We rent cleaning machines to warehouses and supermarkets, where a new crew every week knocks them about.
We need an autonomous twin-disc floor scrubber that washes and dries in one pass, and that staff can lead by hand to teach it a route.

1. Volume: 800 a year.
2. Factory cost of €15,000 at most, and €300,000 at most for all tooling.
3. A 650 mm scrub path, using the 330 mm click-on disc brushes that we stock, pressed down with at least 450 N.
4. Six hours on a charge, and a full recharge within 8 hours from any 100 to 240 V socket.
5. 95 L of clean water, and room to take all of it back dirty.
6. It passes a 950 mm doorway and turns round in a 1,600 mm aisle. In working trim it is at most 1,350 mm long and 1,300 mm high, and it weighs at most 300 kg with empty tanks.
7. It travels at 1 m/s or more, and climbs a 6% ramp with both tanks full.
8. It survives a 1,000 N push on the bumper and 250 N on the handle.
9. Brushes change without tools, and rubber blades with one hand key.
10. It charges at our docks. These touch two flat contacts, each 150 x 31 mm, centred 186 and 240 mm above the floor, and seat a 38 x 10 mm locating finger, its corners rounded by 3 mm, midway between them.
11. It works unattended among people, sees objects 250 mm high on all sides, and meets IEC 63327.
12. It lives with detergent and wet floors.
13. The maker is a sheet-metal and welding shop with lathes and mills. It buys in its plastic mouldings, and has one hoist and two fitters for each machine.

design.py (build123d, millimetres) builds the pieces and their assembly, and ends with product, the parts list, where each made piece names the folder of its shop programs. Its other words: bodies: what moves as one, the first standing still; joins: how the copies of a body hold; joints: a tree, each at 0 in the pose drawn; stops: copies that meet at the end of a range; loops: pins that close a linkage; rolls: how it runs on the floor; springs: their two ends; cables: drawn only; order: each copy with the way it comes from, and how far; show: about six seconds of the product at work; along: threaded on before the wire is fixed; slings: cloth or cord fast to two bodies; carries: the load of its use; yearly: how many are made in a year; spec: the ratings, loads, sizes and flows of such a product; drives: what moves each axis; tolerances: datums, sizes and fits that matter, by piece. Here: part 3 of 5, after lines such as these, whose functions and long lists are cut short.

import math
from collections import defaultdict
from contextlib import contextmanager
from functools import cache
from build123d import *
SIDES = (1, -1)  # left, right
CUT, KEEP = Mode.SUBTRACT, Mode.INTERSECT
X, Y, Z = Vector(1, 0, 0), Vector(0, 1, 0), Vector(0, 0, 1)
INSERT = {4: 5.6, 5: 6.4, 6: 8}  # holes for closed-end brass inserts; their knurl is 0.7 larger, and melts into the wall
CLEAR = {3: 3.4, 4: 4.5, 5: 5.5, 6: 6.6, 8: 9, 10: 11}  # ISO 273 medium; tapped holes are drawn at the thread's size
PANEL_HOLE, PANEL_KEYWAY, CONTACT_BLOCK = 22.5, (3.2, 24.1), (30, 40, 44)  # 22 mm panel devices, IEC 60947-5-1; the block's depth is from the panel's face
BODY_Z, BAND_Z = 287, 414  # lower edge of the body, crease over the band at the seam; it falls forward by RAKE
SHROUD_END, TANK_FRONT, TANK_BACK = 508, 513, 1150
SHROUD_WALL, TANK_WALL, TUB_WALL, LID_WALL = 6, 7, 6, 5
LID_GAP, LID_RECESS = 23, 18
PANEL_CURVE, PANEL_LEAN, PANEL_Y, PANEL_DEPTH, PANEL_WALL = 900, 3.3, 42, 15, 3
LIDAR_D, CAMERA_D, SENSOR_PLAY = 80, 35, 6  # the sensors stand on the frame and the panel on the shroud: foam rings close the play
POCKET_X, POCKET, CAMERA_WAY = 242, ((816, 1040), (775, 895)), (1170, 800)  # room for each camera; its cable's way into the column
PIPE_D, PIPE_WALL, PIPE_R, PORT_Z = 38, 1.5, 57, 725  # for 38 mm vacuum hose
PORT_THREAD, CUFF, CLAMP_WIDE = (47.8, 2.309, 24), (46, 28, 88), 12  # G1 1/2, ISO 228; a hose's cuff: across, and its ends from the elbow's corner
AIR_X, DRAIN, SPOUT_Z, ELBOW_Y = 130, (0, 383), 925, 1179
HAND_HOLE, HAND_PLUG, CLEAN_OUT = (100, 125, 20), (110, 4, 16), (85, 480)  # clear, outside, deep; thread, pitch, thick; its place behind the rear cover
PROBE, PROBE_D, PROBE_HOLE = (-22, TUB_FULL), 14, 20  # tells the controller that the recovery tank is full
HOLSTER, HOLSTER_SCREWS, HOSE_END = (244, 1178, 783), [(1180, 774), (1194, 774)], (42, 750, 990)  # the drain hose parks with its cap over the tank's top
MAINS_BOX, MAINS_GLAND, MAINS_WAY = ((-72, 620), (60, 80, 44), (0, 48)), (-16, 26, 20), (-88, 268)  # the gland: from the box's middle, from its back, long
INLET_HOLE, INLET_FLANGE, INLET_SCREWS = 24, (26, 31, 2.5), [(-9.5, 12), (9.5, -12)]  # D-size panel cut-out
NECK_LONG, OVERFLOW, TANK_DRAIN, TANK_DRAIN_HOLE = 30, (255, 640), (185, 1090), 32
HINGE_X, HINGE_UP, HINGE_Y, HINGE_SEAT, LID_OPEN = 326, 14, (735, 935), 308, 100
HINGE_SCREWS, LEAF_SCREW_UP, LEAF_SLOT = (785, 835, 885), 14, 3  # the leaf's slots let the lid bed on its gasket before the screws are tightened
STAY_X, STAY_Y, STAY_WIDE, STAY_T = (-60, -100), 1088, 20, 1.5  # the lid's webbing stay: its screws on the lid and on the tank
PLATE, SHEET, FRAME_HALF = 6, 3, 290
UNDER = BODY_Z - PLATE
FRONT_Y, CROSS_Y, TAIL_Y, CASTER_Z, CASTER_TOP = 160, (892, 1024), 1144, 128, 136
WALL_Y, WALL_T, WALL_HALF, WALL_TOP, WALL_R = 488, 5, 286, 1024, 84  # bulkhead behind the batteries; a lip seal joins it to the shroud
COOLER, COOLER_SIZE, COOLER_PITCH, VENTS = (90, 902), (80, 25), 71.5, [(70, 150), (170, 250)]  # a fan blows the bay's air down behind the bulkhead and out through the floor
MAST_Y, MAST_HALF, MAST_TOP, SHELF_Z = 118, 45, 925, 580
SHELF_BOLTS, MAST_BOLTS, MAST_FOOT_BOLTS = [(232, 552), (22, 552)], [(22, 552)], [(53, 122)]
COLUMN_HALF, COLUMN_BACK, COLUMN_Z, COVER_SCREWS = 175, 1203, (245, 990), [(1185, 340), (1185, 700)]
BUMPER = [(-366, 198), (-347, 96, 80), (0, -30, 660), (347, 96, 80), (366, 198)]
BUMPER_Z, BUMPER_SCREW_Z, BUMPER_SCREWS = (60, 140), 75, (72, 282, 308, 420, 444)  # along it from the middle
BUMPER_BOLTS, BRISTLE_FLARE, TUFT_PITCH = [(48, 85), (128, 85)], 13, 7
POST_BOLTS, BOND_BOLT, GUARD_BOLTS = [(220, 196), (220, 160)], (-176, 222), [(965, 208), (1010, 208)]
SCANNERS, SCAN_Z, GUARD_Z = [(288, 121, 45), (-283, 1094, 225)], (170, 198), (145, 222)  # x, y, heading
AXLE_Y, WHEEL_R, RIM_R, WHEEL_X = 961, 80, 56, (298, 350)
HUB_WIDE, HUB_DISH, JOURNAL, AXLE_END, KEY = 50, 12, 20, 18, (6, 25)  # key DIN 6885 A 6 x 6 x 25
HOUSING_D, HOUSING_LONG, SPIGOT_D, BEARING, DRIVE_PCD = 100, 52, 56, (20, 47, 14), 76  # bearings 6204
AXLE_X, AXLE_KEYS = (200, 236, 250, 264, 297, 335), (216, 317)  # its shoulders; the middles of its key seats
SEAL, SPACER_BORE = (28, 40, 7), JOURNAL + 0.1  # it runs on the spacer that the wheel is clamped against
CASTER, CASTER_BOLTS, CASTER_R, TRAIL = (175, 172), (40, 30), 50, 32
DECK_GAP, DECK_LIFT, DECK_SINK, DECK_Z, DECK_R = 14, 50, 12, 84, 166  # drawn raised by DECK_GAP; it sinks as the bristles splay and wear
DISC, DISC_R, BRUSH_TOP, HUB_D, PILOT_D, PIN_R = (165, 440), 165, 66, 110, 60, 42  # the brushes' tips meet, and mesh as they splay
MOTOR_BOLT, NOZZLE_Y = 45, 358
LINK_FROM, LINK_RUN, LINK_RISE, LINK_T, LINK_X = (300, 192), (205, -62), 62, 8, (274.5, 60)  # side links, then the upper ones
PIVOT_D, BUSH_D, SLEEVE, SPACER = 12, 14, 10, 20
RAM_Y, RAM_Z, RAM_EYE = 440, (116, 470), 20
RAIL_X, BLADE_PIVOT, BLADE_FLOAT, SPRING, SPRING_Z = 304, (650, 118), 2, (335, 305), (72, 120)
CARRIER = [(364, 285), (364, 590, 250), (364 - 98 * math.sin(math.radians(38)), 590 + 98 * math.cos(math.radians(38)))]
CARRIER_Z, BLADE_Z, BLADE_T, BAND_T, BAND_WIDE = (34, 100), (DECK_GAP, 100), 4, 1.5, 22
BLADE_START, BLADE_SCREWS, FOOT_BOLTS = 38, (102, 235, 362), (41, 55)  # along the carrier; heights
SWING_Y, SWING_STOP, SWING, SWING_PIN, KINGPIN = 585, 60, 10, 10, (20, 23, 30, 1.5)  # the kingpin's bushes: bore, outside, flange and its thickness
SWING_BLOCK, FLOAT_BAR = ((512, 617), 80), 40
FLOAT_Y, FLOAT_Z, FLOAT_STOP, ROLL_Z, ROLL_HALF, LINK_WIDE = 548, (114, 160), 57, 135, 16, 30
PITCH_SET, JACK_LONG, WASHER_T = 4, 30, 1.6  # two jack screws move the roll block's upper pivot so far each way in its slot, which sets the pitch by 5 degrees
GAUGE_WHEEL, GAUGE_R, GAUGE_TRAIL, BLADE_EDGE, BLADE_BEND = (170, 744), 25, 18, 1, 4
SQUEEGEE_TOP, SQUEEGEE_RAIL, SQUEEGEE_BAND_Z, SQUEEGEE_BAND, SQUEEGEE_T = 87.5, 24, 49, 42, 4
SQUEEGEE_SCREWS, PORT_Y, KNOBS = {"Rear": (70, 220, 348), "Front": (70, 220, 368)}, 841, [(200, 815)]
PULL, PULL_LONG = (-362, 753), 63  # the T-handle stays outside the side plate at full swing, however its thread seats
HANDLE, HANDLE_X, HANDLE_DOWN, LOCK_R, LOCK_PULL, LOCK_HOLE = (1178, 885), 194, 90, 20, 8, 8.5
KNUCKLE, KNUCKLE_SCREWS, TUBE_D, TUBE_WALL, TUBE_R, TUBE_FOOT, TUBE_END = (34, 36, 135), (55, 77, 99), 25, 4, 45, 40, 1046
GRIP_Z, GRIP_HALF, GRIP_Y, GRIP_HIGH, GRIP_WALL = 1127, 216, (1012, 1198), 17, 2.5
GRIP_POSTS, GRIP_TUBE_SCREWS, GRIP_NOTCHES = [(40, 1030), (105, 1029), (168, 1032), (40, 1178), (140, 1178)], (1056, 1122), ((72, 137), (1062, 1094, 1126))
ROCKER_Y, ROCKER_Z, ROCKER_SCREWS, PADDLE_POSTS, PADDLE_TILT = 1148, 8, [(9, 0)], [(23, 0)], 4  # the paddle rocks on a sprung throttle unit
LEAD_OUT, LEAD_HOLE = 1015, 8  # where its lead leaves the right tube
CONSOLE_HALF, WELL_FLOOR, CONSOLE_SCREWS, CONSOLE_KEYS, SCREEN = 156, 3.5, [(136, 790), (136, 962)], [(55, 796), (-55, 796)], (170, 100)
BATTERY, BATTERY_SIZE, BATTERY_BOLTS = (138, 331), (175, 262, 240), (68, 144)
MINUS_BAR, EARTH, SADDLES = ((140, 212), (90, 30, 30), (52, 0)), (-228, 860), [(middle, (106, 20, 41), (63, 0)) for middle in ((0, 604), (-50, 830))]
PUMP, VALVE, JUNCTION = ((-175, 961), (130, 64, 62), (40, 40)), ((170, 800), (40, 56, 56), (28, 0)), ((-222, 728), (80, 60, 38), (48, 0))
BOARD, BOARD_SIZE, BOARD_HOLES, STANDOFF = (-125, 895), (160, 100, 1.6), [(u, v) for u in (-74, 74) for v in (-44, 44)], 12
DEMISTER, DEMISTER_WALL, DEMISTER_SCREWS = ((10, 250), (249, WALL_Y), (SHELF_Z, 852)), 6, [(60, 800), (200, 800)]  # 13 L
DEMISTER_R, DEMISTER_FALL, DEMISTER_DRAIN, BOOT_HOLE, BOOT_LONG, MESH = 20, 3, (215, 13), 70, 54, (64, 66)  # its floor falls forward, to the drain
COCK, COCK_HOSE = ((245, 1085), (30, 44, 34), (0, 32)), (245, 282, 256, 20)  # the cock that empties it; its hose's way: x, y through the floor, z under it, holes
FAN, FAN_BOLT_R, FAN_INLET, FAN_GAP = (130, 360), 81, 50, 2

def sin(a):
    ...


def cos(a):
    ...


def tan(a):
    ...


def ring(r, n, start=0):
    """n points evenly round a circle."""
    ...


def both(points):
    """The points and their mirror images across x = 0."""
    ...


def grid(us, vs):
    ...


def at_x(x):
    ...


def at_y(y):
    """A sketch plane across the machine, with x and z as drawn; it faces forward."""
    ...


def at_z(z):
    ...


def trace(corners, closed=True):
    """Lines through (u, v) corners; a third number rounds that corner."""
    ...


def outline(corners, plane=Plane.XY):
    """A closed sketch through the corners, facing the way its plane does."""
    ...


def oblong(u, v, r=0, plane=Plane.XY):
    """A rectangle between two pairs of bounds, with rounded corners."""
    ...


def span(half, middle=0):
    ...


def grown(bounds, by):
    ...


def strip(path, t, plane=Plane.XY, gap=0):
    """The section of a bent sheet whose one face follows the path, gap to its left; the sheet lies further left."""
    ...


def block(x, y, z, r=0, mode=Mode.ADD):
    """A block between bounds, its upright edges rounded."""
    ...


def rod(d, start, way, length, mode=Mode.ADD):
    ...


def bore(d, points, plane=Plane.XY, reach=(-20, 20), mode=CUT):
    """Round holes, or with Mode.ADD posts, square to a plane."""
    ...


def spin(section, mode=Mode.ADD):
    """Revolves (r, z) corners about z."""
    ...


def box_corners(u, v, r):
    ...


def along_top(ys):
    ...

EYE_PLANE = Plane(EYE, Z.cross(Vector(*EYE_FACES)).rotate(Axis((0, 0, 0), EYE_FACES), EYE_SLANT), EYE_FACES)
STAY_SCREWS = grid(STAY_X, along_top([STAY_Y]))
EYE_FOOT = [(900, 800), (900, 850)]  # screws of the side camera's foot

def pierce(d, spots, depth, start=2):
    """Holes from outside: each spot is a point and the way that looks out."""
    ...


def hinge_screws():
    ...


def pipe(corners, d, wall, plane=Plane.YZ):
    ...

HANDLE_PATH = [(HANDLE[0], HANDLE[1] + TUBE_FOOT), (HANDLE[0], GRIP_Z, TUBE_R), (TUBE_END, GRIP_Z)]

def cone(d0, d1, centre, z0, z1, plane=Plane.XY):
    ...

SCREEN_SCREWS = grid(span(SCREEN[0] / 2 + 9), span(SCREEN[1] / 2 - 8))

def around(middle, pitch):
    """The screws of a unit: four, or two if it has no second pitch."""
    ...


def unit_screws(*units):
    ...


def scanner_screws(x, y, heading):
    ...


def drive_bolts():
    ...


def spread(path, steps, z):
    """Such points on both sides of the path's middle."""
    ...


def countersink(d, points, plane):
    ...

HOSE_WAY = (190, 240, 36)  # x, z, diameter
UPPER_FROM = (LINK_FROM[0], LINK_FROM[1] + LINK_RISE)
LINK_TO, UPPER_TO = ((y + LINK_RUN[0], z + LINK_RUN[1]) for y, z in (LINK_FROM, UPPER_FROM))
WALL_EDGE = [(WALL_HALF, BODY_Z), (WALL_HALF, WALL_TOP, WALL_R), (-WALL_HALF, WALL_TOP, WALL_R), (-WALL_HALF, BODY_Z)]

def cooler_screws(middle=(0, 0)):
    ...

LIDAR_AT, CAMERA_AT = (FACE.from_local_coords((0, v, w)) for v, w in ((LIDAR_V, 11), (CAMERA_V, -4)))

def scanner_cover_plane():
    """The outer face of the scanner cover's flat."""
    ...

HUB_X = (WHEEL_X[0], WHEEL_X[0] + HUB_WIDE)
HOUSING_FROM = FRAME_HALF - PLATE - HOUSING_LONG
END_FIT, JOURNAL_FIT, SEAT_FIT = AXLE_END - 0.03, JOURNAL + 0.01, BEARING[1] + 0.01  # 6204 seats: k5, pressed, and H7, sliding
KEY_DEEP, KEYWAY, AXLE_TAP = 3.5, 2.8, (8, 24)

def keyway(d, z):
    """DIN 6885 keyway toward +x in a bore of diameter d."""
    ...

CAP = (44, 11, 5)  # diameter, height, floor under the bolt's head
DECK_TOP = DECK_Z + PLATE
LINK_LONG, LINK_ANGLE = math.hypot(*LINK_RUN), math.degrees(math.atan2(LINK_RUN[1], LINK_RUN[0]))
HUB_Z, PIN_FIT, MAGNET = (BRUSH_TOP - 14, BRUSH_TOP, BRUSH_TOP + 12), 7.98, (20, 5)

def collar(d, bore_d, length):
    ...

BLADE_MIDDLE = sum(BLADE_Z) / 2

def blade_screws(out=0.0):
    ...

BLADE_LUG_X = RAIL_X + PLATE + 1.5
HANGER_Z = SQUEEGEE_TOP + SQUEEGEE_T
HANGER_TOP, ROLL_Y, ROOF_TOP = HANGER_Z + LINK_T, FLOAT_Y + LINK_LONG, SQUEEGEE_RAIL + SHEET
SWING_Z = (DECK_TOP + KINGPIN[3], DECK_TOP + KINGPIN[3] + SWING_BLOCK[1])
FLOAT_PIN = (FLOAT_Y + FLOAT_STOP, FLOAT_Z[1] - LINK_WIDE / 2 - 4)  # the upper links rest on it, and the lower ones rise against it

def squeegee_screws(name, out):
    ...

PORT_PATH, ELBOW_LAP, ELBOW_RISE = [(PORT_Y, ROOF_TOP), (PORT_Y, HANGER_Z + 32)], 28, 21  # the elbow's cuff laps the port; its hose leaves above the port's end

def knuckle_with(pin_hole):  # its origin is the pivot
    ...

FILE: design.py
@cache
def make_right_knuckle():  # takes the plunger, M16 x 1.5
    return knuckle_with(16)


@cache
def make_handle_sleeve():
    return collar(PIVOT_D - 0.06, 8.2, KNUCKLE[0] + 2.6)

@cache
def make_handle_tube():
    with BuildPart() as tube:
        add(pipe(HANDLE_PATH, TUBE_D, TUBE_WALL))
        bore(5, [(0, HANDLE[1] + z) for z in KNUCKLE_SCREWS], at_y(HANDLE[0]), (-20, 0))
        bore(5, grid([0], GRIP_TUBE_SCREWS), at_z(GRIP_Z), (-20, 0))
        bore(LEAD_HOLE, [(0, LEAD_OUT)], at_y(HANDLE[0]), (0, 20))
    return tube.part


@cache
def make_controller_board():
    with BuildPart() as board:
        block(span(BOARD_SIZE[0] / 2), span(BOARD_SIZE[1] / 2), (0, BOARD_SIZE[2]))
        bore(3.2, BOARD_HOLES)
    return board.part


# ---------------------------------------------------------------- Bought parts, drawn by their outside
FLATS = {5: 8, 6: 10, 8: 13, 10: 16}


def hexagon(flats, z0, z1, mode=Mode.ADD):
    extrude(outline(ring(flats / 2 / cos(30), 6), at_z(z0)), z1 - z0, mode=mode)


def thread(d, pitch, start, way, length, male=False):
    return {"male": male, "d": d, "pitch": pitch, "from": list(start), "to": list(Vector(start) + Vector(way) * length)}


def make_bolt(d, length):  # ISO 4017
    high, corner = {6: 4, 8: 5.3, 10: 6.4}[d], FLATS[d] / 2 / cos(30)
    with BuildPart() as bolt:
        hexagon(FLATS[d], 0, high)
        spin([(0, 0), (corner + 1, 0), (corner + 1, high - 1.6), (FLATS[d] / 2 - 0.2, high), (0, high)], KEEP)
        rod(d, (0, 0, 0), -Z, length)
    return bolt.part


def make_button_screw(d, length):  # ISO 7380
    head, high = {4: (7.6, 2.2), 5: (9.5, 2.75), 6: (10.5, 3.3)}[d]
    with BuildPart() as screw:
        spin([(0, -length), (d / 2, -length), (d / 2, 0), (head / 2, 0), (head / 2, high * 0.25), (head * 0.4, high * 0.7), (head * 0.24, high), (0, high)])
        hexagon(d * 0.6, high * 0.4, high, CUT)
    return screw.part


def make_cap_screw(d, length):  # ISO 4762
    with BuildPart() as screw:
        rod({3: 5.5, 6: 10, 8: 13}[d], (0, 0, 0), Z, d)
        rod(d, (0, 0, 0), -Z, length)
        hexagon(d * 0.78, d * 0.45, d, CUT)
    return screw.part


def make_sunk_screw(d, length):  # ISO 10642
    with BuildPart() as screw:
        spin([(0, -length), (d / 2, -length), (d / 2, -0.62 * d), (1.12 * d, 0), (0, 0)])
        hexagon(d * 0.6, -d * 0.4, 0, CUT)
    return screw.part


def make_tapping_screw(d, length):
    with BuildPart() as screw:
        spin([(0, -length), (0.1 * d, -length), (d / 2, 0.8 * d - length), (d / 2, 0), (0.95 * d, 0), (0.95 * d, 0.48 * d), (0.62 * d, 0.83 * d), (0, 0.83 * d)])
        hexagon(d * 0.6, d * 0.4, d, CUT)
    return screw.part


def make_lock_nut(d):  # ISO 7040
    high, top = {6: (5.2, 7), 8: (6.8, 9.2), 10: (8.4, 11.4)}[d]
    with BuildPart() as nut:
        hexagon(FLATS[d], 0, high)
        add(cone(FLATS[d] * 0.94, FLATS[d] * 0.8, (0, 0), high, top))
        bore(d, [(0, 0)])
    return nut.part


def make_nut(d, flats, high):
    with BuildPart() as nut:
        hexagon(flats, 0, high)
        bore(d, [(0, 0)])
    return nut.part


def make_ring(inside, outside, high, z=0.0):
    with BuildPart() as part:
        spin(box_corners((inside / 2, outside / 2), (z, z + high), 0))
    return part.part


def make_round(d, length):
    with BuildPart() as part:
        rod(d, (0, 0, 0), Z, length)
    return part.part


def make_top_hat(inside, outside, long, flange, thick):
    """A flanged bush or grommet; the flange stands on z = 0."""
    with BuildPart() as part:
        spin([(inside / 2, -long), (outside / 2, -long), (outside / 2, 0), (flange / 2, 0), (flange / 2, thick), (inside / 2, thick)])
    return part.part


def make_insert(d, deep):
    r, long = INSERT[d] / 2 + 0.02, deep + 1.5
    with BuildPart() as insert:
        spin([(d / 2, 0), (r, 0), (r, -long), (0, -long), (0, -deep), (d / 2, -deep)])
    return insert.part


def make_key():
    with BuildPart() as key:
        with BuildSketch(Plane.YZ):
            SlotOverall(KEY[1], KEY[0], rotation=90)
        extrude(amount=KEY[0])
    return key.part


def make_drive_motor():
    with BuildPart() as motor:
        spin([(0, 62), (35, 62, 5), (35, 95), (44, 95, 3), (44, 162), (HOUSING_D / 2, 162, 3), (HOUSING_D / 2, HOUSING_FROM), (SEAT_FIT / 2 - 0.02, HOUSING_FROM),
              (SEAT_FIT / 2 - 0.02, AXLE_X[1] - 0.2), (20, AXLE_X[1] - 0.2), (20, HOUSING_FROM), (17.1, HOUSING_FROM), (17.1, 195.9), (0, 195.9)])
        block((40, 56), span(14), (105, 140), 3)  # plug
        bore(8, ring(DRIVE_PCD / 2, 4, 45), at_z(HOUSING_FROM), (-16, 0))
    return motor.part


def make_drive_output():
    with BuildPart() as sleeve:
        add(make_ring(AXLE_END, 34, HOUSING_FROM - 196, 196))
        keyway(AXLE_END, (196, HOUSING_FROM))
    return sleeve.part


def make_caster_plate_part():
    with BuildPart() as top:
        block(span(CASTER_BOLTS[0] + 12), span(CASTER_BOLTS[1] + 11), (CASTER_Z - 4, CASTER_Z), 8)
        spin([(0, 107), (7, 107), (7, 116), (30, 116, 3), (30, CASTER_Z - 4), (0, CASTER_Z - 4)])
        bore(CLEAR[8], around((0, 0), CASTER_BOLTS), at_z(CASTER_Z))
    return top.part


def make_caster_fork():
    with BuildPart() as fork:
        rod(60, (0, 0, 107), Z, 8.9)
        for x in (17, -21):
            extrude(outline([(-22, 108), (TRAIL - 10, CASTER_R - 14, 9), (TRAIL + 16, CASTER_R - 14, 9), (TRAIL + 12, 80), (22, 108)], at_x(x)), 4)
        rod(12, (-24, TRAIL, CASTER_R), X, 48)
        bore(14.1, [(0, 0)], at_z(110))
    return fork.part


def make_caster_wheel():
    with BuildPart() as wheel:
        spin([(6.05, -16.8), (14, -16.8), (14, -15), (CASTER_R, -15, 5), (CASTER_R, 15, 5), (14, 15), (14, 16.8), (6.05, 16.8)])
    return wheel.part


GAUGE_Z = BLADE_EDGE + BLADE_BEND + GAUGE_R  # the axles of the squeegee's castors


def make_gauge_stem():
    with BuildPart() as stem:
        spin([(0, 64), (4, 64), (4, 70), (16, 70), (16, 77, 3), (0, 77)])
        hexagon(FLATS[8], 77, 83)
        rod(8, (0, 0, 83), Z, 30)
    return stem.part


def make_gauge_fork():
    with BuildPart() as fork:
        rod(32, (0, 0, 64), Z, 5.9)
        for x in (10, -12.5):
            extrude(outline([(-9, 65), (GAUGE_TRAIL - 8, GAUGE_Z - 7, 4), (GAUGE_TRAIL + 9, GAUGE_Z - 7, 4), (GAUGE_TRAIL + 6, 50), (9, 65)], at_x(x)), 2.5)
        rod(6, (-15, GAUGE_TRAIL, GAUGE_Z), X, 30)
        bore(8.1, [(0, 0)], at_z(66))
    return fork.part


def make_gauge_wheel():
    with BuildPart() as wheel:
        spin([(3.05, -9.8), (7, -9.8), (7, -9), (GAUGE_R, -9, 4), (GAUGE_R, 9, 4), (7, 9), (7, 9.8), (3.05, 9.8)])
    return wheel.part


def make_bristle_skirt():
    """A strip brush: a channel with a fixing flange behind the bumper, and tufts that flare to the floor."""
    low = BUMPER_Z[0]
    length = trace(BUMPER, False).length
    with BuildPart() as skirt:
        extrude(strip(BUMPER, 9, at_z(low - 16), -3), 16)
        extrude(strip(BUMPER, SHEET, at_z(low), SHEET), 26)
        tufts = []
        for point, way in spread(BUMPER, range(0, int(length / 2) - 2, TUFT_PITCH), low - 15):
            tufts.append(Solid.extrude(oblong(span(TUFT_PITCH / 2 - 0.5), span(3), 0, Plane(point - way * 1.5, Z.cross(way), Z)), way * BRISTLE_FLARE - Z * (low - 18)))
        add(tufts)
        screws = spread(BUMPER, BUMPER_SCREWS, BUMPER_SCREW_Z)
        add([Solid.make_cylinder(4.5, 6, Plane(point - way * (SHEET + 1), z_dir=-way)) for point, way in screws])  # clinched nuts
        pierce(5, screws, 12)
    return skirt.part


def make_scanner():
    with BuildPart() as scanner:
        extrude(outline(ring(38 / cos(22.5), 8, 22.5), at_z(SCAN_Z[1] + 2)), UNDER - SCAN_Z[1] - 2)
        spin([(0, 150), (26, 150, 4), (26, SCAN_Z[0] - 4), (21, SCAN_Z[0] - 2), (25, SCAN_Z[1] + 2), (0, SCAN_Z[1] + 2)])
        bore(5, ring(18, 2), at_z(UNDER), (-10, 0))
    return scanner.part


def make_unit(unit, rounding=4, fins=0):
    """A boxed unit on a fixing flange."""
    _, (wide, long, high), pitch = unit
    with BuildPart() as box:
        block(span(wide / 2), span(long / 2), (0, high), rounding)
        fillet(box.edges().group_by(Axis.Z)[-1], min(rounding - 1, 8))
        block(*(span(max(half + 7, 10)) for half in pitch), (0, SHEET), 4)
        bore(CLEAR[5], around((0, 0), pitch), reach=(0, SHEET))
        for k in range(fins):
            block(span(2.5, (k - (fins - 1) / 2) * 10), span(long / 2 - 8), (high - 8, high), mode=CUT)
    return box.part


def make_cable_saddle():
    _, (wide, long, high), pitch = SADDLES[0]
    foot = pitch[0] + 7
    with BuildPart() as saddle:
        extrude(strip([(-foot, 0), (3 - wide / 2, 0), (3 - wide / 2, high - 3, 8), (wide / 2 - 3, high - 3, 8), (wide / 2 - 3, 0), (foot, 0)], SHEET, Plane.XZ), long / 2, both=True)
        bore(CLEAR[5], around((0, 0), pitch), reach=(0, SHEET))
    return saddle.part


def make_battery():
    wide, long, high = BATTERY_SIZE
    with BuildPart() as pack:
        block(span(wide / 2), span(long / 2), (0, high), 10)
        block(span(wide / 2 - 6), span(BATTERY_BOLTS[1] + 11), (0, PLATE), 6)
        block(span(22), (-122, -92), (high, high + 12), 4)  # keyed power socket
        bore(CLEAR[6], around((0, 0), BATTERY_BOLTS), reach=(0, PLATE))
    return pack.part


def make_vacuum_fan():
    with BuildPart() as fan:
        spin([(FAN_INLET / 2, 0), (FAN_BOLT_R + 9, 0), (FAN_BOLT_R + 9, SHEET), (72, SHEET), (72, 72, 8), (46, 78), (46, 150, 8), (0, 150), (0, 40), (FAN_INLET / 2, 40)])
        rod(40, (0, -50, 48), -Y, 45)  # muffled exhaust
        rod(32, (0, 0, 48), -Y, 95, CUT)
        bore(CLEAR[6], ring(FAN_BOLT_R, 3, 90), reach=(0, SHEET))
    return fan.part


def make_cooler():
    wide, thick = COOLER_SIZE
    with BuildPart() as fan:
        block(span(wide / 2), span(wide / 2), (0, thick), 4)
        bore(wide - 4, [(0, 0)], reach=(0, thick))
        rod(32, (0, 0, 1), Z, thick - 1)
        for u, v in ring(1, 4, 45):  # the guard's spokes
            rod(3, (0, 0, thick - 2), (u, v, 0), wide / 2)
        bore(CLEAR[4], cooler_screws(), reach=(0, thick))
    return fan.part


def make_bay_seal():
    """Edge trim on the bulkhead. Free, its lip stands out 14 mm; the shroud slides over it and lays it back to 6 mm, as it is drawn."""
    path = at_y(WALL_Y) * trace(WALL_EDGE, False)
    section = [(-10, -2), (2, -2), (2, 5), (6.5, 13), (6.5, 22), (5, 22), (5, 13.5), (0.5, WALL_T + 2), (-10, WALL_T + 2), (-10, WALL_T), (0, WALL_T), (0, 0), (-10, 0)]
    with BuildPart() as seal:
        sweep(outline(section, Plane(path @ 0)), path)
    return seal.part


def make_rocker_base():
    with BuildPart() as base:
        block(span(14), span(13), (0, 2 * ROCKER_Z), 3)
        bore(6.1, [(0, ROCKER_Z)], Plane.YZ)
        bore(4, both(ROCKER_SCREWS), reach=(0, 4.5))
    return base.part


def make_rocker():
    with BuildPart() as rocker:
        bore(6, [(0, ROCKER_Z)], Plane.YZ, (-15, 15), Mode.ADD)
        for s in SIDES:
            rod(10, (s * 14.2, 0, ROCKER_Z), X * s, 3)
            block((s * 16, s * 29), span(5), (ROCKER_Z - 1, ROCKER_Z + 2), 2)
        bore(4, both(PADDLE_POSTS))
    return rocker.part


def make_brush_motor():
    with BuildPart() as motor:
        block(span(56), span(56), (DECK_TOP, 196), 10)
        rod(96, (0, 50, 150), Y, 165)
        rod(84, (0, 215, 150), Y, 18)
        rod(26.2, (0, 0, DECK_TOP), Z, 60.1, CUT)
        bore(8, around((0, 0), (MOTOR_BOLT, MOTOR_BOLT)), at_z(DECK_TOP), (0, 16))
    return motor.part


def make_brush_shaft():
    r, (low, _, top) = JOURNAL / 2 - 0.015, HUB_Z
    with BuildPart() as shaft:
        spin([(0, low + 0.5), (r, low + 0.5), (r, top), (13, top), (13, 150), (0, 150)])
        block((JOURNAL / 2 - KEY_DEEP, 12), span(KEY[0] / 2), (low, top), mode=CUT)
        rod(8, (0, 0, low), Z, 22, CUT)
    return shaft.part


def make_disc_brush():
    low = BRUSH_TOP - 18
    with BuildPart() as brush:
        spin([(PILOT_D / 2 + 0.3, low), (DISC_R - 3, low), (DISC_R - 3, BRUSH_TOP, 3), (92, BRUSH_TOP), (92, low + 8), (66, low + 8), (66, BRUSH_TOP), (PILOT_D / 2 + 0.3, BRUSH_TOP)])
        for r, n in ((DISC_R - 14, 46), (DISC_R - 36, 38), (DISC_R - 58, 30)):
            add([Solid.extrude(Face(Wire.make_circle(9, Plane((u, v, low)))), Vector(u, v).normalized() * 5 - Z * (low - DECK_GAP)) for u, v in ring(r, n)])
        bore(8.6, ring(PIN_R, 3), at_z(BRUSH_TOP), (-14, 0))
        bore(13, ring(85, 8), at_z(BRUSH_TOP))  # the trough catches the solution, and these let it through
    return brush.part


def make_actuator_case():
    top = RAM_Z[1]
    with BuildPart() as case:
        rod(26, (-RAM_EYE / 2, 0, top), X, RAM_EYE)
        block(span(RAM_EYE / 2), span(12), (top - 45, top))
        block(span(23), (-66, 26), (top - 88, top - 42), 18)
        rod(42, (0, 0, 235), Z, top - 320)
        rod(40, (0, -43, 300), Z, top - 385)
        rod(20.2, (0, 0, 235), Z, 150, CUT)
        bore(10.1, [(0, top)], Plane.YZ)
    return case.part


def make_actuator_rod():
    low = RAM_Z[0]
    with BuildPart() as ram:
        rod(26, (-RAM_EYE / 2, 0, low), X, RAM_EYE)
        block(span(RAM_EYE / 2), span(10), (low, low + 26))
        rod(36, (0, 0, low + 24), Z, 40)  # spring cushion
        rod(20, (0, 0, low + 60), Z, 150)
        bore(10.1, [(0, low)], Plane.YZ)
    return ram.part


def make_knob(stud, long, wide, thick, high):
    """A wing knob on a stud."""
    with BuildPart() as knob:
        rod(stud * 2, (0, 0, 0), Z, high / 2)
        block(span(thick / 2), span(wide / 2), (high * 0.3, high), thick / 2 - 0.5)
        fillet(knob.edges().group_by(Axis.Z)[-1], 2)
        rod(stud, (0, 0, 0), -Z, long)
    return knob.part


def make_nipple(bore_d, spigot, deep, flange, body, long):
    """A flanged fitting: its spigot points to -z."""
    with BuildPart() as fitting:
        spin([(bore_d / 2, -deep), (spigot / 2, -deep), (spigot / 2, 0), (flange / 2, 0), (flange / 2, 4), (body / 2, 4), (body / 2, long), (bore_d / 2, long)])
    return fitting.part


def make_hose_elbow():
    """Pushed over a pipe that ends at z = 0, as far as its shoulder; the hose leaves toward +x."""
    with BuildPart() as elbow:
        rod(CUFF[0], (0, 0, -ELBOW_LAP), Z, ELBOW_LAP + ELBOW_RISE + 22)
        rod(41, (0, 0, ELBOW_RISE), X, 40)
        rod(PIPE_D - 2, (0, 0, 0), -Z, ELBOW_LAP, CUT)
        rod(34, (0, 0, 0), Z, ELBOW_RISE + 18, CUT)
        rod(33, (0, 0, ELBOW_RISE), X, 40, CUT)
    return elbow.part


def make_tank_elbow():
    """Screwed into a port whose face is z = 0; its barbed tail points toward +x."""
    corner, neck, r = ELBOW_Y - TANK_BACK, CUFF[1], PIPE_D / 2
    barbs = [p for k in range(3) for p in ((r, neck + 16 + 8 * k), (r + 0.8, neck + 16 + 8 * k))]
    with BuildPart() as elbow:
        rod(PORT_THREAD[0], (0, 0, 0), -Z, PORT_THREAD[2] - 4)
        rod(44, (0, 0, 0), Z, corner + 22)
        revolve(outline([(0, 0), (21, 0), (21, neck), (r, neck), *barbs, (r - 1, neck + 40), (0, neck + 40)], Plane((0, 0, corner), Y, -Z)), Axis((0, 0, corner), X))
        rod(34, (0, 0, corner + 18), -Z, 80, CUT)
        rod(32, (0, 0, corner), X, 80, CUT)
    return elbow.part


def make_hose_clamp():
    r = CUFF[0] / 2 - 0.3  # drawn tight
    with BuildPart() as clamp:
        add(make_ring(2 * r, 2 * r + 1.6, CLAMP_WIDE))
        block((r + 0.2, r + 11), span(9), (0, CLAMP_WIDE), 2)  # the worm's housing, and its head
        rod(8, (r + 6, 9, CLAMP_WIDE / 2), Y, 7)
    return clamp.part


def make_pipe_boot():
    """Its rim sits in a wall whose face is z = 0; bellows let the collar follow the pipe."""
    r, collar_r, folds = BOOT_HOLE / 2, CUFF[0] / 2, [(30, -14), (33, -19), (26, -25), (29, -30)]
    with BuildPart() as boot:
        spin([(r - 3, 3), (r + 5, 3), (r + 5, 0), (r + 0.4, 0), (r + 0.4, -9), *folds, (collar_r, -36), (collar_r, -BOOT_LONG), (PIPE_D / 2 - 0.5, -BOOT_LONG), (PIPE_D / 2 - 0.5, -38),
              *[(u - 3, v) for u, v in folds[::-1]], (r - 3, -9)])
    return boot.part


def make_mist_filter():
    """A cup of knitted mesh in a cage; its rubber spigot goes up through a wall whose underside is z = 0, and its bead holds behind it."""
    d, long = MESH
    r, top = FAN_INLET / 2 + 0.3, DEMISTER_WALL + 1.8
    with BuildPart() as cup:
        spin([(0, -long), (d / 2, -long), (d / 2, 0), (r, 0), (r, DEMISTER_WALL), (r + 0.7, DEMISTER_WALL), (r - 0.5, top), (22, top), (22, 4 - long), (0, 4 - long)])
        for z, a in grid((-14, -32, -50), range(0, 180, 45)):  # the mesh's open area
            rod(14, (-d * cos(a), -d * sin(a), z), (cos(a), sin(a), 0), 2 * d, CUT)
    return cup.part


def make_hand_hole():
    """A collar that is welded in flush with a wall whose face is z = 0."""
    (clear, outside, deep), (d, _, thick) = HAND_HOLE, HAND_PLUG
    with BuildPart() as hole:
        spin([(clear / 2, -deep), (outside / 2, -deep), (outside / 2, 0), (d / 2, 0), (d / 2, -thick), (clear / 2, -thick)])
    return hole.part


def make_hand_plug():
    d, _, thick = HAND_PLUG
    with BuildPart() as cap:
        rod(d, (0, 0, 0), -Z, thick)
        rod(d - 20, (0, 0, 0), -Z, thick - 4, CUT)
        block(span(d / 2 - 6), span(5), (-thick, 0))  # its grip
    return cap.part


def make_tank_drain():
    with BuildPart() as valve:
        add(make_nipple(25, TANK_DRAIN_HOLE, TANK_WALL, 50, 44, 66))
        rod(30, (0, 0, 30), Z, 14)  # the ball, shut
        rod(12, (0, -20, 37), -Y, 6)
        block(span(20), (-32, -26), span(6, 37), 2)
    return valve.part


def make_drain_cock():
    _, (_, long, high), _ = COCK
    with BuildPart() as cock:
        add(make_unit(COCK))
        rod(14, (0, 0, high), Z, 16)  # spout
        rod(9, (0, 0, high), Z, 16, CUT)
        rod(8, (0, -long / 2, high - 10), -Y, 4)
        block((-6, 22), (-long / 2 - 8, -long / 2 - 4), span(5, high - 10), 1.5)  # lever
    return cock.part


def make_mains_box():
    (_, (_, long, high), _), (x, z, out) = MAINS_BOX, MAINS_GLAND
    with BuildPart() as box:
        add(make_unit(MAINS_BOX))
        rod(18, (x, long / 2, z), Y, out)
        rod(INLET_HOLE, (0, 0, high), -Z, 34, CUT)
        bore(3, INLET_SCREWS, at_z(high), (-9, 0))
    return box.part


def make_mains_inlet():
    wide, long, thick = INLET_FLANGE
    with BuildPart() as inlet:
        block(span(wide / 2), span(long / 2), (0, thick), 2)
        spin([(0, -28), (INLET_HOLE / 2 - 0.2, -28), (INLET_HOLE / 2 - 0.2, 0), (11, 0), (11, 13, 2), (0, 13)])
        bore(CLEAR[3], INLET_SCREWS)
        countersink(3, INLET_SCREWS, at_z(thick))
    return inlet.part


def make_float_screen():
    """A hood on the standpipe, and the ball's cage, which hangs beside it; the ball shuts it 30 under the pipe's end."""
    cage = (-72, 0)
    with BuildPart() as screen:
        block((cage[0] - 32, 32), span(32), (0, 42), 31)
        rod(46, (0, 0, 0), -Z, 24)
        rod(62, (*cage, 0), -Z, 92)
        block((cage[0] - 29, 29), span(29), (3, 39), 28, CUT)
        rod(PIPE_D, (0, 0, 0), -Z, 24, CUT)
        bore(34, [(0, 0), cage], reach=(-4, 4))
        rod(58, (*cage, -3), -Z, 87, CUT)
        for z, a in grid((-24, -44, -64), range(0, 180, 45)):
            rod(12, (cage[0] - 32 * cos(a), -32 * sin(a), z), (cos(a), sin(a), 0), 64, CUT)
    return screen.part


def make_drain_cap():
    """The drain hose's stiff end, with a collar that hangs in the holster and a screw cap of its own."""
    (d, low, top), seat = HOSE_END, HOLSTER[2]
    with BuildPart() as end:
        spin([(19, low), (d / 2, low), (d / 2, seat), (25, seat), (25, seat + 6), (d / 2, seat + 6), (d / 2, top - 25), (25, top - 25), (25, top, 3), (0, top), (0, top - 4), (19, top - 4)])
    return end.part


def make_hose_holster():
    x, y, z = HOLSTER
    with BuildPart() as clip:
        rod(HOSE_END[0] + 10, HOLSTER, -Z, 18)
        block((COLUMN_HALF, x - 18), (y - 4, y + 23), (z - 18, z), 2)
        rod(HOSE_END[0], HOLSTER, -Z, 18, CUT)
        block(span(17, x), (y, y + 40), (z - 18, z), mode=CUT)
        bore(5, HOLSTER_SCREWS, at_x(COLUMN_HALF), (0, 12))
    return clip.part


def make_probe():
    with BuildPart() as probe:
        spin([(0, -92), (PROBE_D / 2, -92, 4), (PROBE_D / 2, 0), (11, 0), (11, 10, 2), (0, 10)])
    return probe.part


def make_fill_cap():
    with BuildPart() as cap:
        spin([(0, 7), (18, 7), (18, -16), (19.8, -16), (20.8, -12), (20.8, 0), (28, 0), (28, 10, 3), (0, 10)])
    return cap.part


def make_panel_device(head):
    """A keyed 22 mm panel device with this (r, z) outline above the panel."""
    with BuildPart() as device:
        spin([(0, -24), (11, -24), (11, 0), *head])
        block((0, 12.5), span(1.4), (-2.5, 0))
    return device.part


def make_contact_block():
    wide, long, deep = CONTACT_BLOCK
    with BuildPart() as contacts:
        block(span(wide / 2), span(long / 2), (-deep, -11), 2)
        bore(22, [(0, 0)], reach=(-24, 0))
    return contacts.part


STOP_HEAD = [(15, 0), (15, 12), (17, 13), (17, 22), (15, 23), (15, 25), (19, 27), (19, 35, 3), (0, 35)]
LOW_STOP_HEAD = [(15, 0), (15, 4), (10, 5), (10, 10), (16, 11), (16, 20, 4), (0, 20)]
BEACON_HEAD = [(45, 0), (45, 13), (42.5, 15), (39, 69, 9), (18, 74.5), (0, 75)]
KEY_HEAD = [(14, 0), (14, 6, 1), (6, 6), (6, 12), (0, 12)]


def make_lidar():  # its z looks forward from the mast
    long = MAST_Y - LIDAR_AT.Y
    with BuildPart() as lidar:
        rod(LIDAR_D, (0, 0, 0), Z, long)
        add(Solid.make_sphere(39, Plane((0, 0, long - 8)), 0, 90))
        bore(4, ring(28, 4, 45), reach=(0, 10))
    return lidar.part


def make_front_camera():
    long = MAST_Y - CAMERA_AT.Y
    with BuildPart() as camera:
        block(span(20), span(17), (0, 24), 4)
        spin([(0, 24), (CAMERA_D / 2, 24), (CAMERA_D / 2, long), (13, long), (11, long - 3), (8, long - 3), (6, long), (0, long + 1)])
        bore(3.4, ring(15.2, 2, 125), reach=(long - 1, long + 1), mode=Mode.ADD)  # the bezel's screws
        bore(4, both([(13, 0)]), reach=(0, 10))
    return camera.part


@cache
def make_side_camera():
    with BuildPart() as camera:
        extrude(oblong(span(12), span(44), 11, EYE_PLANE.offset(-PANEL_WALL - 0.3)), -18)
        rod(18, EYE_PLANE.from_local_coords((0, 0, -16)), -X, EYE_PLANE.from_local_coords((0, 0, -16)).X - POCKET_X)
        extrude(oblong((EYE_FOOT[0][0] - 12, 1020), (EYE_FOOT[0][1] - 12, EYE_FOOT[1][1] + 12), 6, at_x(POCKET_X)), SHEET)
        bore(CLEAR[4], EYE_FOOT, at_x(POCKET_X))
    return camera.part


def make_screen():
    with BuildPart() as screen:
        block(span(SCREEN[0] / 2 + 15), span(SCREEN[1] / 2 + 3), (-PANEL_WALL - 6, -PANEL_WALL), 4)
        block(span(SCREEN[0] / 2 - 2), span(SCREEN[1] / 2 - 2), (-17, 0), 4)
        bore(4, SCREEN_SCREWS, reach=(-10, 0))
    return screen.part


def make_standoff():
    with BuildPart() as post:
        hexagon(5.5, 0, STANDOFF)
        rod(3, (0, 0, 0), -Z, 5)
        rod(3, (0, 0, STANDOFF), -Z, 8, CUT)
    return post.part


def make_plunger_body():  # its origin is the face that the pin comes out of
    return make_ring(8.1, 16, 44)


def make_plunger_pin():
    with BuildPart() as pin:
        spin([(0, -LOCK_PULL), (3.4, -LOCK_PULL), (4, 0.6 - LOCK_PULL), (4, 44), (9, 44), (9, 52), (15.5, 55), (15.5, 63, 3), (0, 63)])
    return pin.part


def hinge_plane(v):
    """Square to the hinge's pin, in the plane TOP."""
    return Plane((HINGE_X, v, HINGE_UP), X, -Y)


def make_hinge_base():
    v0, v1 = grown(along_top(HINGE_Y), -28)
    with BuildPart() as base:
        block((HINGE_X - 42, HINGE_X + 7), (v0, v1), (0, SHEET))
        for v in (v0 + 22, v1):
            extrude(outline([(-7, 1 - HINGE_UP), (7, 1 - HINGE_UP), (7, 7, 6.9), (-7, 7, 6.9)], hinge_plane(v)), 22)
        rod(6, (HINGE_X, v0, HINGE_UP), Y, v1 - v0)
        bore(CLEAR[5], hinge_screws())
    return base.part


def make_hinge_leaf():
    v0, v1 = along_top(HINGE_Y)
    with BuildPart() as leaf:
        block((HINGE_SEAT, HINGE_SEAT + SHEET), (v0, v1), (HINGE_UP + 6, LID_GAP + LEAF_SCREW_UP + LEAF_SLOT + 6))
        rod(14, (HINGE_X, v0 + 50.2, HINGE_UP), Y, v1 - v0 - 100.4)
        extrude(outline([(HINGE_SEAT - HINGE_X + 1, 6), (4, -3), (7, 2), (2, 13), (HINGE_SEAT - HINGE_X + 1, 10)], hinge_plane(v1 - 50.2)), v1 - v0 - 100.4)
        rod(6.1, (HINGE_X, v0, HINGE_UP), Y, v1 - v0, CUT)
        with BuildSketch(at_x(HINGE_SEAT)):
            with Locations([(v, LID_GAP + LEAF_SCREW_UP) for v in along_top(HINGE_SCREWS)]):
                SlotCenterToCenter(2 * LEAF_SLOT, CLEAR[5], rotation=90)
        extrude(amount=5, mode=CUT)
    return leaf.part


def make_lid_stay():
    """Webbing that lies folded under the shut lid, and is taut with the lid open past centre."""
    lid, tank = (Vector(x - HINGE_X, 0, z - HINGE_UP) for x, z in zip(STAY_X, (LID_GAP, 0)))
    taut, r = (lid.rotate(Axis.Y, LID_OPEN) - tank).length, LID_GAP / 2
    fold = (sum(STAY_X) + taut - math.pi * r) / 2 + r
    with BuildPart() as stay:
        extrude(strip([(STAY_X[1] - 10, 0), (fold, 0, r), (fold, LID_GAP, r), (STAY_X[0] - 10, LID_GAP)], STAY_T, at_y(STAY_SCREWS[0][1])), STAY_WIDE / 2, both=True)
        for screw_at, z in zip(STAY_SCREWS, (LID_GAP, 0)):
            bore(CLEAR[5], [screw_at], at_z(z), (-3, 3))
    return stay.part


# ---------------------------------------------------------------- Where each copy goes, in the order of assembly
places, bodies, joins, benches, moving = defaultdict(list), defaultdict(list, frame=[]), [], [[]], ["frame"]
HERE = Location()


def aim(point, way, x=None):
    return Plane(origin=Vector(point), x_dir=x, z_dir=way).location


def move(way, travel):
    if isinstance(way, list):
        return {"path": [list(step) for step in way]}
    return {"from": list(way), "travel": travel}


def copy(name, place, body=None):
    places[name].append(place)
    bodies[body or moving[-1]].append(label := f"{name}-{len(places[name])}")
    return label


def step(labels, way, travel=0):
    benches[-1].append({"put": list(labels), **(move(way, travel) if benches[-1] else {})})
    return labels


def put(name, place=HERE, way=Z, travel=120, body=None, **fixed):
    """Fits one copy; weld=..., press=... name what it is joined to."""
    label, = step([copy(name, place, body)], way, travel)
    for kind, others in fixed.items():
        joins.extend([label, other, kind] for other in ([others] if isinstance(others, str) else others))
    return label


def put_all(name, spots, travel, **fixed):
    """Fits a copy at each spot, a point and the way that it comes from."""
    by_way = defaultdict(list)
    for point, way in spots:
        by_way[tuple(round(v, 5) + 0.0 for v in way)].append(copy(name, aim(point, way)))
    labels = [label for way, some in by_way.items() for label in step(some, way, travel)]
    joins.extend([label, other, kind] for kind, other in fixed.items() for label in labels)
    return labels


def spots(points, plane, up=0.0):
    return [(plane.from_local_coords((*p, up)), plane.z_dir) for p in points]


def lifted(some, by):
    return [(point + way * by, way) for point, way in some]


def screw(name, some, washer=False):
    if washer:
        put_all("Washer M8", some, 12)
    return put_all(name, lifted(some, 1.6 * washer), float(name.rpartition("x")[2]) + 3)


@contextmanager
def group(name, way=Z, travel=200):
    """What is fitted inside is built on a bench, and goes in as one."""
    benches.append([])
    yield
    steps = benches.pop()
    benches[-1].append({"group": name, "steps": steps})
    benches[-1].append({"put": ["@" + name], **move(way, travel)})


@contextmanager
def part_of(name):
    moving.append(name)
    yield
    moving.pop()


def beside(s, x, points):
    return [(Vector(s * x, *p), X * s) for p in points]


def panel_device(name, point, way, wall, across=X, contacts=False):
    put(name, aim(point, way, across), way, 35)
    put("Panel nut", aim(Vector(point) - way * wall, -way), -way, 30)
    if contacts:
        put("Contact block", aim(point, way, across), -way, 30, clamp=f"{name}-{len(places[name])}")


def plate_at(s, x, t=PLATE):
    """Places a plate that is drawn from x = 0 so that its inner face lies at x on that side."""
    return Pos(x if s > 0 else -x - t, 0, 0)


SIDE_NAMES = {1: "left", -1: "right"}
UNDERSIDE = Plane((0, 0, UNDER), X, -Z)

# Screws without a lock nut, and the plunger, go in with thread locker. The frame is welded first
floor = put("Floor plate", Pos(0, 0, UNDER))
front = put("Front plate", Pos(0, FRONT_Y, 0), -Z, weld=floor)
flanks = [put(f"{SIDE_NAMES[s].title()} plate", plate_at(s, FRAME_HALF - PLATE), X * s, weld=[floor, front]) for s in SIDES]
for s, flank in zip(SIDES, flanks):
    put(f"{SIDE_NAMES[s].title()} apron", plate_at(s, FRAME_HALF, SHEET), X * s, weld=flank)
nose = put("Caster plate", Pos(0, 0, CASTER_Z), -Z, weld=[front, *flanks])
for x, _ in both(BUMPER_BOLTS):
    put("Nose gusset", Pos(x - PLATE / 2, FRONT_Y, CASTER_TOP), -Y, weld=[nose, front])
crosses = [put("Cross plate", Pos(0, y, 0), -Z, 300, weld=[floor, *flanks]) for y in CROSS_Y]
put("Rear bumper", Pos(0, TAIL_Y, 0), Y, weld=flanks)
UPPER_LUG_X = LINK_X[1] + LINK_T + 1.5
for s in SIDES:
    put("Hanger lug", plate_at(s, UPPER_LUG_X), -Z, 200, weld=floor)
wall = put("Bulkhead", Pos(0, WALL_Y, 0), Z, weld=floor)
for s in SIDES:
    put("Actuator lug", plate_at(s, RAM_EYE / 2 + 0.2), -Y, weld=wall)
put("Fan hood", Pos(COOLER[0], WALL_Y + WALL_T, 0), Y, weld=wall)  # the seam along its top is unbroken
column = put("Rear column", way=Y, weld=floor)
WEB = Plane((0, TANK_BACK + SHEET, 0), X, Y)
put_all("Weld nut M5", spots([(x, -z) for x, z in unit_screws(MAINS_BOX)], WEB), 10, weld=column)
put_all("Weld nut M5", [(Vector(s * (COLUMN_HALF - SHEET), *p), X * -s) for p in COVER_SCREWS for s in SIDES], 10, weld=column)
put("Cover stay", scanner_cover_plane().offset(-2).location, weld=floor)

with group("mast", Z, 60):
    put("Sensor mast", weld=put("Mast foot", Pos(0, 0, BODY_Z)))
screw("Bolt M8x12", [(Vector(*p, UNDER), -Z) for p in both(MAST_FOOT_BOLTS)])


def mount(name, unit, plane, flip=1):
    put(name, plane.location * Pos(unit[0][0], flip * unit[0][1], 0), plane.z_dir, 100)
    screw("Button screw M5x8", spots([(u, flip * v) for u, v in unit_screws(unit)], plane, SHEET))


put_all("Hose bush", spots(both([HOSE_WAY[:2]]), at_y(CROSS_Y[0])), 20, press=crosses[0])
for y, cross in zip(CROSS_Y, crosses):
    put("Drain grommet", aim((COCK_HOSE[0], y, COCK_HOSE[2]), -Y), -Y, 20, press=cross)
put("Drain grommet", aim((*COCK_HOSE[:2], BODY_Z), Z), Z, 20, press=floor)
for name, unit in (("Solution pump", PUMP), ("Solenoid valve", VALVE), ("Drain cock", COCK), ("Junction box", JUNCTION), *(("Cable saddle", saddle) for saddle in SADDLES)):
    mount(name, unit, UNDERSIDE, -1)
for x, y, heading in SCANNERS:
    put("Floor scanner", Pos(x, y, 0) * Rot(0, 0, heading), X * math.copysign(1, x), 120)
    screw("Sunk screw M5x12", spots(scanner_screws(x, y, heading), at_z(BODY_Z)))

# Drives and wheels
for s, side in SIDE_NAMES.items():
    axle, wheel, out = aim((0, AXLE_Y, WHEEL_R), X * s, Z), f"{side} wheel", X * s
    with group(f"{side} drive", [out * -56, Z * -200]):
        housing = put("Axle housing", axle)
        # The bearings are pressed onto the axle by their inner rings. It then slides in by hand, with anti-fretting paste in the bore,
        # and the outer rings lie between the housing's shoulder and the motor's spigot
        with group(f"{side} axle", -out, 130):
            with part_of(wheel):
                shaft = put("Axle", axle)
            for z, way in ((AXLE_X[1], -out), (AXLE_X[3], out)):
                rings = step([copy("Bearing inner", axle * Pos(0, 0, z), wheel), copy("Bearing outer", axle * Pos(0, 0, z))], way, 90)
                joins.append([rings[0], shaft, "press"])
            with part_of(wheel):
                put("Key", axle * Pos(END_FIT / 2 - KEY_DEEP, 0, AXLE_KEYS[0]), Z, 20)
        put("Shaft seal", axle * Pos(0, 0, FRAME_HALF - SEAL[2]), out, 70, press=housing)
        put("Axle spacer", axle * Pos(0, 0, AXLE_X[3] + BEARING[2]), out, 70, body=wheel)
        step([copy("Drive motor", axle), copy("Drive output", axle, wheel)], -out, 50)
    screw("Bolt M8x70", beside(s, FRAME_HALF, drive_bolts()))
    with part_of(wheel):
        put("Key", axle * Pos(END_FIT / 2 - KEY_DEEP, 0, AXLE_KEYS[1]), Z, 20)
        with group(wheel, out, 70):
            put("Tyre", axle, out, 70, glue=put("Wheel hub", axle))  # the tread is cast onto the hub
        put("Wheel cap", axle * Pos(0, 0, HUB_X[1] - HUB_DISH), out, 30)
        screw("Cap screw M8x20", beside(s, HUB_X[1] - HUB_DISH + CAP[2], [(AXLE_Y, WHEEL_R)]))
    stand = Pos(s * CASTER[0], CASTER[1], 0)
    step([copy("Caster top", stand), copy("Caster fork", stand, f"{side} fork"), copy("Caster wheel", stand * aim((0, TRAIL, CASTER_R), X), f"{side} caster")], -Z, 150)
    screw("Bolt M8x12", [(Vector(*p, CASTER_Z - 4), -Z) for p in around((s * CASTER[0], CASTER[1]), CASTER_BOLTS)])


def behind_sheet(some, t):
    """The same spots on the far face of a sheet."""
    return [(point - way * t, -way) for point, way in some]


def on_side(s, some):
    return [(Vector(s * p.X, p.Y, p.Z), Vector(s * w.X, w.Y, w.Z)) for p, w in some]


def clamp_blade(name):
    """A squeegee blade under its band, held by screws and a yellow knob at each end."""
    way = Y * (1 if name == "Rear" else -1)
    put(f"{name} blade", way=way)
    put(f"{name} band", way=way)
    heads = squeegee_screws(name, SHEET + BLADE_T + BAND_T)
    screw("Button screw M6x16", heads[1:-1])
    for point, out in (heads[0], heads[-1]):
        put("Blade knob", aim(point, out, Z.cross(out)), out, 14)


def through_pivot(middles, way):
    """A washer and a sleeve on each face of a block, and one bolt through all."""
    faces = [[(Vector(middle) + way * (s * FLOAT_BAR / 2), way * s) for middle in middles] for s in SIDES]
    for point, out in faces[0] + faces[1]:
        put("Washer M8", aim(point, out), Z if point.Z > FLOAT_Z[0] else -Z, 45)
    put_all("Pivot sleeve", lifted(faces[0] + faces[1], WASHER_T), 14)
    screw("Bolt M8x80", lifted(faces[0], WASHER_T + SLEEVE), True)
    put_all("Washer M8", lifted(faces[1], WASHER_T + SLEEVE), 22)
    put_all("Lock nut M8", lifted(faces[1], 2 * WASHER_T + SLEEVE), 22)


FLOAT_LINKS = [(f"{side} {level} float link", s, z) for s, side in SIDE_NAMES.items() for level, z in zip(("lower", "upper"), FLOAT_Z)]
FLOAT_X = FLOAT_BAR / 2 + WASHER_T + 1.5


# Four equal links hang from the frame
for s, side in SIDE_NAMES.items():
    out = X * s
    for name, x, start, end in ((f"{side} link", LINK_X[0], LINK_FROM, LINK_TO), (f"{side} upper link", LINK_X[1], UPPER_FROM, UPPER_TO)):
        inner, outer = [(Vector(s * (x - 0.5), *start), -out)], beside(s, x - 0.5 + SLEEVE + PLATE, [start])
        with group(name, [out * -6, Z * -300]), part_of(name):
            link = put("Lift link", plate_at(s, x, LINK_T) * Pos(0, *start) * Rot(LINK_ANGLE, 0, 0))
            put_all("Bush", beside(s, x + LINK_T, [start, end]), 20, press=link)
        for pivot, owner in ((start, "frame"), (end, "deck")):
            put("Pivot sleeve", aim((s * (x - 0.5), *pivot), out), -out, 16, body=owner)
        screw("Bolt M8x30", outer if x == LINK_X[0] else inner, True)
        if x == LINK_X[0]:
            put_all("Washer M8", inner, 16)
        put_all("Lock nut M8", lifted(inner, 1.6) if x == LINK_X[0] else outer, 16)

# The deck is built on a bench
with group("deck", -Z, 260), part_of("deck"):
    deck = put("Deck plate", Pos(0, 0, DECK_Z))
    for s in SIDES:
        rail = put("Deck rail", plate_at(s, RAIL_X), weld=deck)
        put("Spring seat", Pos(s * SPRING[0], SPRING[1], SPRING_Z[1]) * Rot(0, 0, 90 - 90 * s), X * s, weld=rail)
        put("Deck post", plate_at(s, UPPER_LUG_X), weld=deck)
        put("Deck lug", plate_at(s, RAM_EYE / 2 + 0.2), weld=deck)
    for s, side in SIDE_NAMES.items():
        disc, out = Pos(s * DISC[0], DISC[1], 0), X * s
        put("Nozzle", Pos(s * DISC[0], NOZZLE_Y, DECK_TOP), Z, 30)
        step([copy("Brush motor", disc), copy("Brush shaft", disc, f"{side} disc")], Z, 150)
        screw("Bolt M8x16", [(Vector(*p, DECK_Z), -Z) for p in around((s * DISC[0], DISC[1]), (MOTOR_BOLT, MOTOR_BOLT))])
        with part_of(f"{side} disc"):
            put("Key", disc * Pos(JOURNAL / 2 - KEY_DEEP, 0, HUB_Z[2] - KEY[1] / 2), -Z, 40)
            with group(f"{side} hub", -Z, 50):
                hub = put("Brush hub", disc)
                put_all("Drive pin", [(disc.position + Vector(*p, HUB_Z[2]), -Z) for p in ring(PIN_R, 3)], 30, press=hub)
                magnets = put_all("Magnet", [(disc.position + Vector(*p, HUB_Z[1] + MAGNET[1]), -Z) for p in ring(PIN_R, 3, 60)], 25, glue=hub)
            put("Large washer", disc * aim((0, 0, HUB_Z[0]), -Z), -Z, 20)
            screw("Bolt M8x16", [(disc.position + Z * (HUB_Z[0] - 2), -Z)])
            put("Disc brush", disc, -Z, 60, magnet=magnets)
        # The side blade swings on the rail; its guide bolt carries a stop nut on each side of the foot
        guide = Vector(s * SPRING[0], SPRING[1], 0)
        screw("Bolt M8x70", [(guide + Z * (SPRING_Z[1] + LINK_T), Z)])
        put("Lock nut M8", aim(guide + Z * (SPRING_Z[0] + (BLADE_PIVOT[0] - SPRING[1] + 6) * tan(BLADE_FLOAT)), Z), -Z, 45)
        put("Blade spring", Pos(guide + Z * SPRING_Z[0]), -Z, 80)
        turned = HERE if s > 0 else Pos(0, 0, 2 * BLADE_MIDDLE) * Rot(0, 180, 0)
        with group(f"{side} blade", -Z, 130), part_of(f"{side} blade"):
            carrier = put(f"{side.title()} carrier")
            put_all("Weld nut M6", behind_sheet(on_side(s, blade_screws()), SHEET + 0.05), 10, weld=carrier)
            gusset = put("Blade gusset", Pos(0, 0, CARRIER_Z[1] - PLATE / 2) * Rot(0, 90 - 90 * s, 0), weld=carrier)
            eye = put("Blade lug", plate_at(s, BLADE_LUG_X, LINK_T), weld=gusset)
            put("Bush", aim((s * BLADE_LUG_X, *BLADE_PIVOT), -out), -out, 20, press=eye)
            put("Spring foot", Pos(guide) * Rot(0, 0, 90 - 90 * s), -out, 40)
            foot_bolts = beside(s, CARRIER[0][0], grid([SPRING[1]], FOOT_BOLTS))
            screw("Bolt M6x16", foot_bolts)
            put_all("Lock nut M6", behind_sheet(foot_bolts, 2 * SHEET), 14)
            put("Side blade", turned, out, 60)
            put(f"{side.title()} band", HERE, out, 60)
            heads = on_side(s, blade_screws(BLADE_T + BAND_T))
            screw("Button screw M6x16", heads[:-1])
            put("Blade knob", aim(*heads[-1], Z.cross(heads[-1][1])), heads[-1][1], 14)
        put("Lock nut M8", aim(guide + Z * (SPRING_Z[0] - SHEET), -Z), -Z, 25)
        put_all("Pivot sleeve", beside(s, RAIL_X + PLATE, [BLADE_PIVOT]), 20)
        screw("Bolt M8x30", beside(s, RAIL_X + PLATE + SLEEVE, [BLADE_PIVOT]), True)
        put("Lock nut M8", aim((s * RAIL_X, *BLADE_PIVOT), -out), -out, 20)
    with group("squeegee linkage", Z, 30):
        with part_of("swing block"):
            swing = put("Swing block")
            put_all("Kingpin bush", [(Vector(0, SWING_Y, z), way) for z, way in zip(SWING_Z, (-Z, Z))], 25, press=swing)
            put("Swing pin", Pos(0, SWING_Y - SWING_STOP, DECK_Z + 0.5), -Z, 35, press=swing)
            put("Float pin", aim((-30, *FLOAT_PIN), X), X, 65, press=swing)
        put("Roll block", Pos(0, ROLL_Y, 0), body="roll block")
        for name, s, z in FLOAT_LINKS:
            with group(name, X * s, 30), part_of(name):
                link = put("Lift link", plate_at(s, FLOAT_X, LINK_T) * Pos(0, FLOAT_Y, z))
                put_all("Bush", [(Vector(s * FLOAT_X, y, z), X * -s) for y in (FLOAT_Y, ROLL_Y)], 20, press=link)
        for y, owner in ((FLOAT_Y, "swing block"), (ROLL_Y, "roll block")):
            with part_of(owner):
                through_pivot([(0, y, z) for z in FLOAT_Z], X)
        with group("hanger", -Z, 100), part_of("squeegee"):
            hanger = put("Squeegee hanger", Pos(0, 0, HANGER_Z))
            for s in SIDES:
                eye = put("Roll lug", Pos(0, ROLL_Y, 0) * Rot(0, 0, 90 * s) * Pos(FLOAT_X, 0, 0), weld=hanger)
                put("Bush", aim((0, ROLL_Y + s * FLOAT_X, ROLL_Z), Y * -s), Y * -s, 15, press=eye)
            for s, side in SIDE_NAMES.items():  # screwed in until the blades bend by BLADE_BEND, and locked
                stand = Pos(s * GAUGE_WHEEL[0], GAUGE_WHEEL[1], 0)
                step([copy("Gauge stem", stand), copy("Gauge fork", stand, f"{side} gauge fork"), copy("Gauge wheel", stand * aim((0, GAUGE_TRAIL, GAUGE_Z), X), f"{side} gauge wheel")], -Z, 30)
                put("Nut M8", stand * Pos(0, 0, HANGER_TOP), Z, 20)
        with part_of("roll block"):
            through_pivot([(0, ROLL_Y, ROLL_Z)], Y)
            for s in SIDES:  # set until the rear blade bends alike from tip to tip; then the pivot's bolt and these nuts are tightened
                with group(f"{'rear' if s > 0 else 'front'} jack", Y * s, 20):
                    put("Jack screw", aim((0, ROLL_Y + s * (4 + JACK_LONG), FLOAT_Z[1]), Y * s))
                    put("Jack nut", aim((0, ROLL_Y + s * FLOAT_BAR / 2, FLOAT_Z[1]), Y * s), Y * -s, 25)
    put("Kingpin", Pos(0, SWING_Y, DECK_TOP), Z, 100)
    screw("Bolt M10x25", [(Vector(0, SWING_Y, DECK_Z), -Z)])
    with part_of("squeegee"):
        with group("squeegee", -Z, 150):
            top, rails = put("Squeegee top", Pos(0, 0, SQUEEGEE_TOP)), []
            put_all("Weld nut M8", [(Vector(*p, SQUEEGEE_TOP), -Z) for p in both(KNOBS)] + [(Vector(*PULL, HANGER_Z), Z)], 12, weld=top)
            for name in SQUEEGEE_SCREWS:
                with group(f"{name.lower()} rail", -Z, 120):
                    rails.append(put(f"{name} rail", weld=top))  # stitch welded, and the seams and both tips sealed
                    put_all("Weld nut M6", behind_sheet(squeegee_screws(name, 0), 0.02), 10, weld=rails[-1])
            port = put("Suction port", weld=[top, put("Squeegee roof", Pos(0, 0, SQUEEGEE_RAIL), -Z, 20, weld=rails)])
            for name in SQUEEGEE_SCREWS:
                clamp_blade(name)
            put("Pull handle", Pos(*PULL, HANGER_Z + 6.5) * Rot(0, 0, 55), Z, 20)
        put_all("Squeegee knob", spots(both(KNOBS), at_z(HANGER_TOP)), 20)
        with group("squeegee elbow", Z, 40):
            elbow = put("Hose elbow", aim((0, *PORT_PATH[1]), Z, Y), press=port)
            put("Hose clamp", Pos(0, PORT_Y, PORT_PATH[1][1] - (ELBOW_LAP + CLAMP_WIDE) / 2), -Z, 25, clamp=elbow)

# The deck is pinned to its links and to the actuator
for s in SIDES:
    out, inner = X * s, LINK_X[0] - 0.5
    put("Spacer", aim((s * (RAIL_X - SPACER), *LINK_TO), out), Z, 40, body="deck")
    with part_of("deck"):
        screw("Bolt M8x50", beside(s, RAIL_X + PLATE, [LINK_TO]), True)
        for name, x in (("Washer M8", inner), ("Lock nut M8", inner - 1.6)):
            put(name, aim((s * x, *LINK_TO), -out), [out * -16, Y * 170, Z * -300])
        for name, x in (("Washer M8", LINK_X[1] - 0.5), ("Bolt M8x30", LINK_X[1] - 2.1)):
            put(name, aim((s * x, *UPPER_TO), -out), [out * -34, Y * -250, Z * -300])
        put("Lock nut M8", aim((s * (UPPER_LUG_X + PLATE), *UPPER_TO), out), [out * 15, Y * 160, Z * -300])
step([copy("Actuator", Pos(0, RAM_Y, 0), "actuator"), copy("Actuator rod", Pos(0, RAM_Y, 0), "ram")], [Y * -45, Z * 420])
for z, owner in zip(RAM_Z, ("deck", "frame")):
    with part_of(owner):
        screw("Bolt M10x45", beside(-1, RAM_EYE / 2 + 0.2 + PLATE, [(RAM_Y, z)]))
        put_all("Lock nut M10", beside(1, RAM_EYE / 2 + 0.2 + PLATE, [(RAM_Y, z)]), 18)

# Nose: guards, dock contacts, bumper
FRONT, FROM_BELOW = at_y(FRONT_Y), [Y * 92, Z * -250]  # the way up between caster plate and deck
put("Front guard", way=-Y)
put("Post bracket", way=-Y)
screw("Bolt M8x20", spots(both(POST_BOLTS), FRONT, SHEET) + spots([BOND_BOLT], FRONT), True)
